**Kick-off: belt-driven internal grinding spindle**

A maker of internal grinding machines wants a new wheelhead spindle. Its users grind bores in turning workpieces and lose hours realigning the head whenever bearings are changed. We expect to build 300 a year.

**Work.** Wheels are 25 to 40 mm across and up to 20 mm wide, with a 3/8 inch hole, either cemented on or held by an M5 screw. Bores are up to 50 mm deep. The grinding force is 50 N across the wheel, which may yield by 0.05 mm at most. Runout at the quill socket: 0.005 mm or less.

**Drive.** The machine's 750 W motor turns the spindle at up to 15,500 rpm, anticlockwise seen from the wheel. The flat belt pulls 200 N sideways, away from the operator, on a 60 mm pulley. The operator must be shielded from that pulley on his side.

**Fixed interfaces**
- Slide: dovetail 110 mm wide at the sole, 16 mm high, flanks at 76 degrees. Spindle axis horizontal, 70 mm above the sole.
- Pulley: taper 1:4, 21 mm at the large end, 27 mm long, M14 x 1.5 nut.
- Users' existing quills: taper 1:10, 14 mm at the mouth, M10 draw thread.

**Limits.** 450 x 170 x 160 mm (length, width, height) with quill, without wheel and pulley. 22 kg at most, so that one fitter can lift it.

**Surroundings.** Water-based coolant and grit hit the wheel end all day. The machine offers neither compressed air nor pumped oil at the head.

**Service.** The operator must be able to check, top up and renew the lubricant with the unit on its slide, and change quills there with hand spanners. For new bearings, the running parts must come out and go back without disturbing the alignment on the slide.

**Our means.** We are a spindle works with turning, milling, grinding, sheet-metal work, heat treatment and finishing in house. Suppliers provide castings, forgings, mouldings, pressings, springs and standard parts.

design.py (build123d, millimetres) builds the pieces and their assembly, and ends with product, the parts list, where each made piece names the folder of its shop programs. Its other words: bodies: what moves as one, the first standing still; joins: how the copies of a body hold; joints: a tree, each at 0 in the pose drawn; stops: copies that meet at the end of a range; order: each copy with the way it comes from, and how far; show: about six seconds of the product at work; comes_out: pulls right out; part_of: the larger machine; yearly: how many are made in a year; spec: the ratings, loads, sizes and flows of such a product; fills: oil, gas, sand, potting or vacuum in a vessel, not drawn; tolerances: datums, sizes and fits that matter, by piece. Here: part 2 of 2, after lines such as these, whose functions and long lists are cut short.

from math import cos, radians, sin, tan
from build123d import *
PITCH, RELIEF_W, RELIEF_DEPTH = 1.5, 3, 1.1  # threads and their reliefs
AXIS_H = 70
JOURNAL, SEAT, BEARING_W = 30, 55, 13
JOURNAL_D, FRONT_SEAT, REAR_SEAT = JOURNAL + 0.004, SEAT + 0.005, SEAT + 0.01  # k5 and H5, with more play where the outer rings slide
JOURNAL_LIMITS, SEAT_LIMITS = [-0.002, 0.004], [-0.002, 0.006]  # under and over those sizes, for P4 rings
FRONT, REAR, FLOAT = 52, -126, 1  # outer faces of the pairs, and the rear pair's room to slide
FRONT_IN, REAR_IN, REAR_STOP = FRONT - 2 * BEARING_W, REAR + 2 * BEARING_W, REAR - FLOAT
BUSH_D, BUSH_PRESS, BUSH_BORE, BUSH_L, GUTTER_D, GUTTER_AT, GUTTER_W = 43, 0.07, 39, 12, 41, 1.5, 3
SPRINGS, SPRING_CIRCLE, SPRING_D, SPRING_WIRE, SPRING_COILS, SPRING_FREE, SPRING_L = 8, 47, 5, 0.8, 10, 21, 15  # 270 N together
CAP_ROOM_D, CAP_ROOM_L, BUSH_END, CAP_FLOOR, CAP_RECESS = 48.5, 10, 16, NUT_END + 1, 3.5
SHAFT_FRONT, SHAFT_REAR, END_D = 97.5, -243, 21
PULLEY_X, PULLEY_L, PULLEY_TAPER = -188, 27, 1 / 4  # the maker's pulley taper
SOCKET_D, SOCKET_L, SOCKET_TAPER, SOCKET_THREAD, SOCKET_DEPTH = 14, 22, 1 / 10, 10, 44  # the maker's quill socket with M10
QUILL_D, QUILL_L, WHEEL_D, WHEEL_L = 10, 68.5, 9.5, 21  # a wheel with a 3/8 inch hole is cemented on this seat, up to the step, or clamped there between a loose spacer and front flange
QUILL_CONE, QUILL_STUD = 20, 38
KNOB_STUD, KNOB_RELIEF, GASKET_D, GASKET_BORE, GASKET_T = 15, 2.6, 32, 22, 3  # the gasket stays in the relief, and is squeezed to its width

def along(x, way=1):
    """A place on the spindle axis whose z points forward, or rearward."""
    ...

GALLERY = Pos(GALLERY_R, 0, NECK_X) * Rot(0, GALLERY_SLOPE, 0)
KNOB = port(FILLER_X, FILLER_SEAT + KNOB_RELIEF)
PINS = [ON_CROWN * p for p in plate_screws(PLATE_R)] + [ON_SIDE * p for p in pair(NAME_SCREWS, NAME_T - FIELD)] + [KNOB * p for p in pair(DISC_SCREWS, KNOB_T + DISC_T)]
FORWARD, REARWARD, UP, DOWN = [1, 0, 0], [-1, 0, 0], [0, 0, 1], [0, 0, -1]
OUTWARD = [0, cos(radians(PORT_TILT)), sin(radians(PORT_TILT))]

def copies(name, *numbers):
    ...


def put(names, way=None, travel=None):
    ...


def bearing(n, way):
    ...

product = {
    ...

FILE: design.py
    "tolerances": {
        "Shaft": {"features": [{"at": [JOURNAL_D / 2, 0, z], "size": JOURNAL_LIMITS} for z in (FRONT - BEARING_W, REAR + BEARING_W)]},
        "Sleeve": {"features": [{"at": [d / 2, 0, z], "size": SEAT_LIMITS} for d, z in ((FRONT_SEAT, FRONT - BEARING_W), (REAR_SEAT, REAR + BEARING_W))]},
        "Lip bushing": {"features": [{"at": [(BUSH_D + BUSH_PRESS) / 2, 0, BUSH_L - 1], "size": "h7"}]},
        **{name: {"features": [{"at": [BUSH_D / 2, 0, BUSH_END - 1], "size": "H7"}]} for name in ("Front cap", "Rear cap")},
    },
    "bodies": {
        "frame": ["Body-1"],  # also takes the rear outer rings and thrust ring, which slide a few hundredths as the shaft warms
        "rotor": ["Shaft-1", *copies("Bearing inner ring", 1, 2, 3, 4), *copies("Slinger", 1, 2), *copies("Locknut", 1, 2), *copies("Flinger", 1, 2)],
        "quill": ["Quill-1"],
        "filler": ["Filler cap-1", "Filler gasket-1", "Number disc-1", *copies("Drive screw", 7, 8)],
    },
    "joins": [
        *[[copy, "Shaft-1", "press"] for copy in copies("Bearing inner ring", 1, 2, 3, 4)],
        ["Gallery plug-1", "Sleeve-1", "press"],
        ["Lip bushing-1", "Front cap-1", "press"],
        ["Lip bushing-2", "Rear cap-1", "press"],
        *[[pin, "Body-1", "press"] for pin in copies("Drive screw", 1, 2, 3, 4, 5, 6)],
        *[[pin, "Filler cap-1", "press"] for pin in copies("Drive screw", 7, 8)],
    ],
    "joints": [
        {"name": "spin", "type": "hinge", "on": "frame", "moves": "rotor", "at": [0, 0, AXIS_H], "axis": FORWARD},  # runs anticlockwise, seen from the wheel
        {"name": "quill", "type": "screw", "on": "rotor", "moves": "quill", "at": [SHAFT_FRONT, 0, AXIS_H], "axis": FORWARD, "pitch": PITCH, "range": [0, 360 * (QUILL_STUD - SOCKET_L) / PITCH], "comes_out": True},
        {"name": "filler", "type": "screw", "on": "frame", "moves": "filler", "at": list(KNOB.position), "axis": OUTWARD, "pitch": PITCH, "range": [0, round(360 * (KNOB_STUD - KNOB_RELIEF) / PITCH)], "comes_out": True},
    ],
    "stops": [{"joint": "quill", "at": 0, "between": ["Quill-1", "Shaft-1"]}, {"joint": "filler", "at": 0, "between": ["Filler gasket-1", "Body-1"]}],
    "order": [
        {"group": "spindle", "steps": [put("Shaft-1"), bearing(1, FORWARD), bearing(2, FORWARD), put("Slinger-1", FORWARD, 50), put("Locknut-1", FORWARD, 50)]},
        {"group": "front cap", "steps": [put("Front cap-1"), put("Lip bushing-1", REARWARD, 25), put("Cap O-ring-1", REARWARD, 25)]},
        {"group": "rear cap", "steps": [put("Rear cap-1"), put("Lip bushing-2", FORWARD, 25), put("Cap O-ring-2", FORWARD, 25)]},
        {"group": "carrier", "steps": [put("Spring carrier-1"), put(copies("Preload spring", *range(1, SPRINGS + 1)), REARWARD, 20)]},
        *[{"group": f"oiler {n}", "steps": [put(f"Wick tube-{n}"), put(f"Wick spring-{n}", UP, 20), put(f"Wick-{n}", UP, 20)]} for n in (1, 2)],
        {"group": "cartridge", "steps": [
            put("Sleeve-1"), put("Gallery plug-1", list(Plane(along(0) * GALLERY).z_dir), 20), put("@spindle", FORWARD, 330), put("@front cap", FORWARD, 45),
            put("@carrier", REARWARD, 170), put("Thrust ring-1", REARWARD, 150), bearing(3, REARWARD), bearing(4, REARWARD),
            put("Slinger-2", REARWARD, 120), put("Locknut-2", REARWARD, 120), put("@rear cap", REARWARD, 120),
            put("Flinger-1", FORWARD, 30), put("Flinger-2", REARWARD, 110), put("@oiler 1", DOWN, 25), put("@oiler 2", DOWN, 25), put(copies("Sleeve O-ring", 1, 2), REARWARD, 250)]},
        {"group": "filler", "steps": [put("Filler cap-1"), put("Number disc-1", OUTWARD, 10), put(copies("Drive screw", 7, 8), OUTWARD, 10), put("Filler gasket-1", [-v for v in OUTWARD], 20)]},
        put("Body-1"),
        put("Instruction plate-1", UP, 15),
        *[put(f"Drive screw-{n}", list(Plane(place).z_dir), 10) for n, place in enumerate(PINS[:4], 1)],
        put("Name plate-1", [0, 1, 0], 20),
        put(copies("Drive screw", 5, 6), [0, 1, 0], 20),
        put("Sight glass-1", [0, 1, 0], 30),
        put("@cartridge", FORWARD, 260),
        put("Lock screw-1", OUTWARD, 50),
        put("@filler", OUTWARD, 25),
        put("Quill-1", FORWARD, 45),
    ],
    "show": [
        {"move": {"quill": 1800, "filler": 1440}, "seconds": 1},
        {"move": {"quill": 0, "filler": 0}, "seconds": 1},
        {"move": {"spin": 2160}, "seconds": 4, "steady": True},
    ],
    "fills": [{"in": "Body-1", "of": "mineral oil", "litres": 0.15}],
    "spec": {
        "size": [SHAFT_FRONT + QUILL_L - SHAFT_REAR, None, None],
        "grams": 18400,
        "watts": 750,  # brought by the machine's belt
        "rpm": 15500,
        "mates": [["Shaft-1", "shaft seat 7006", [FRONT_IN, 0, AXIS_H], FORWARD], ["Shaft-1", "shaft seat 7006", [REAR_IN, 0, AXIS_H], REARWARD],
                  ["Sleeve-1", "housing seat 7006", [FRONT_IN, 0, AXIS_H], FORWARD], ["Sleeve-1", "housing seat 7006", [REAR_IN, 0, AXIS_H], REARWARD],
                  ["Shaft-1", "M14x1.5"], ["Quill-1", "M5"], ["Quill-1", "wheel seat 3/8 inch"], ["Body-1", "dovetail base 110"], ["Shaft-1", "pulley taper 1:4"], ["Shaft-1", "quill socket 1:10"]],
        "loads": [
            {"on": "Quill-1", "newtons": 50, "way": [0, 1, 0], "at": [SHAFT_FRONT + QUILL_L - WHEEL_L / 2, 0, AXIS_H]},
            {"on": "Shaft-1", "newtons": 200, "way": [0, -1, 0], "at": [PULLEY_X - PULLEY_L / 2, 0, AXIS_H]},
            {"joint": "spin", "newton_metres": 0.5},
        ],
    },
}
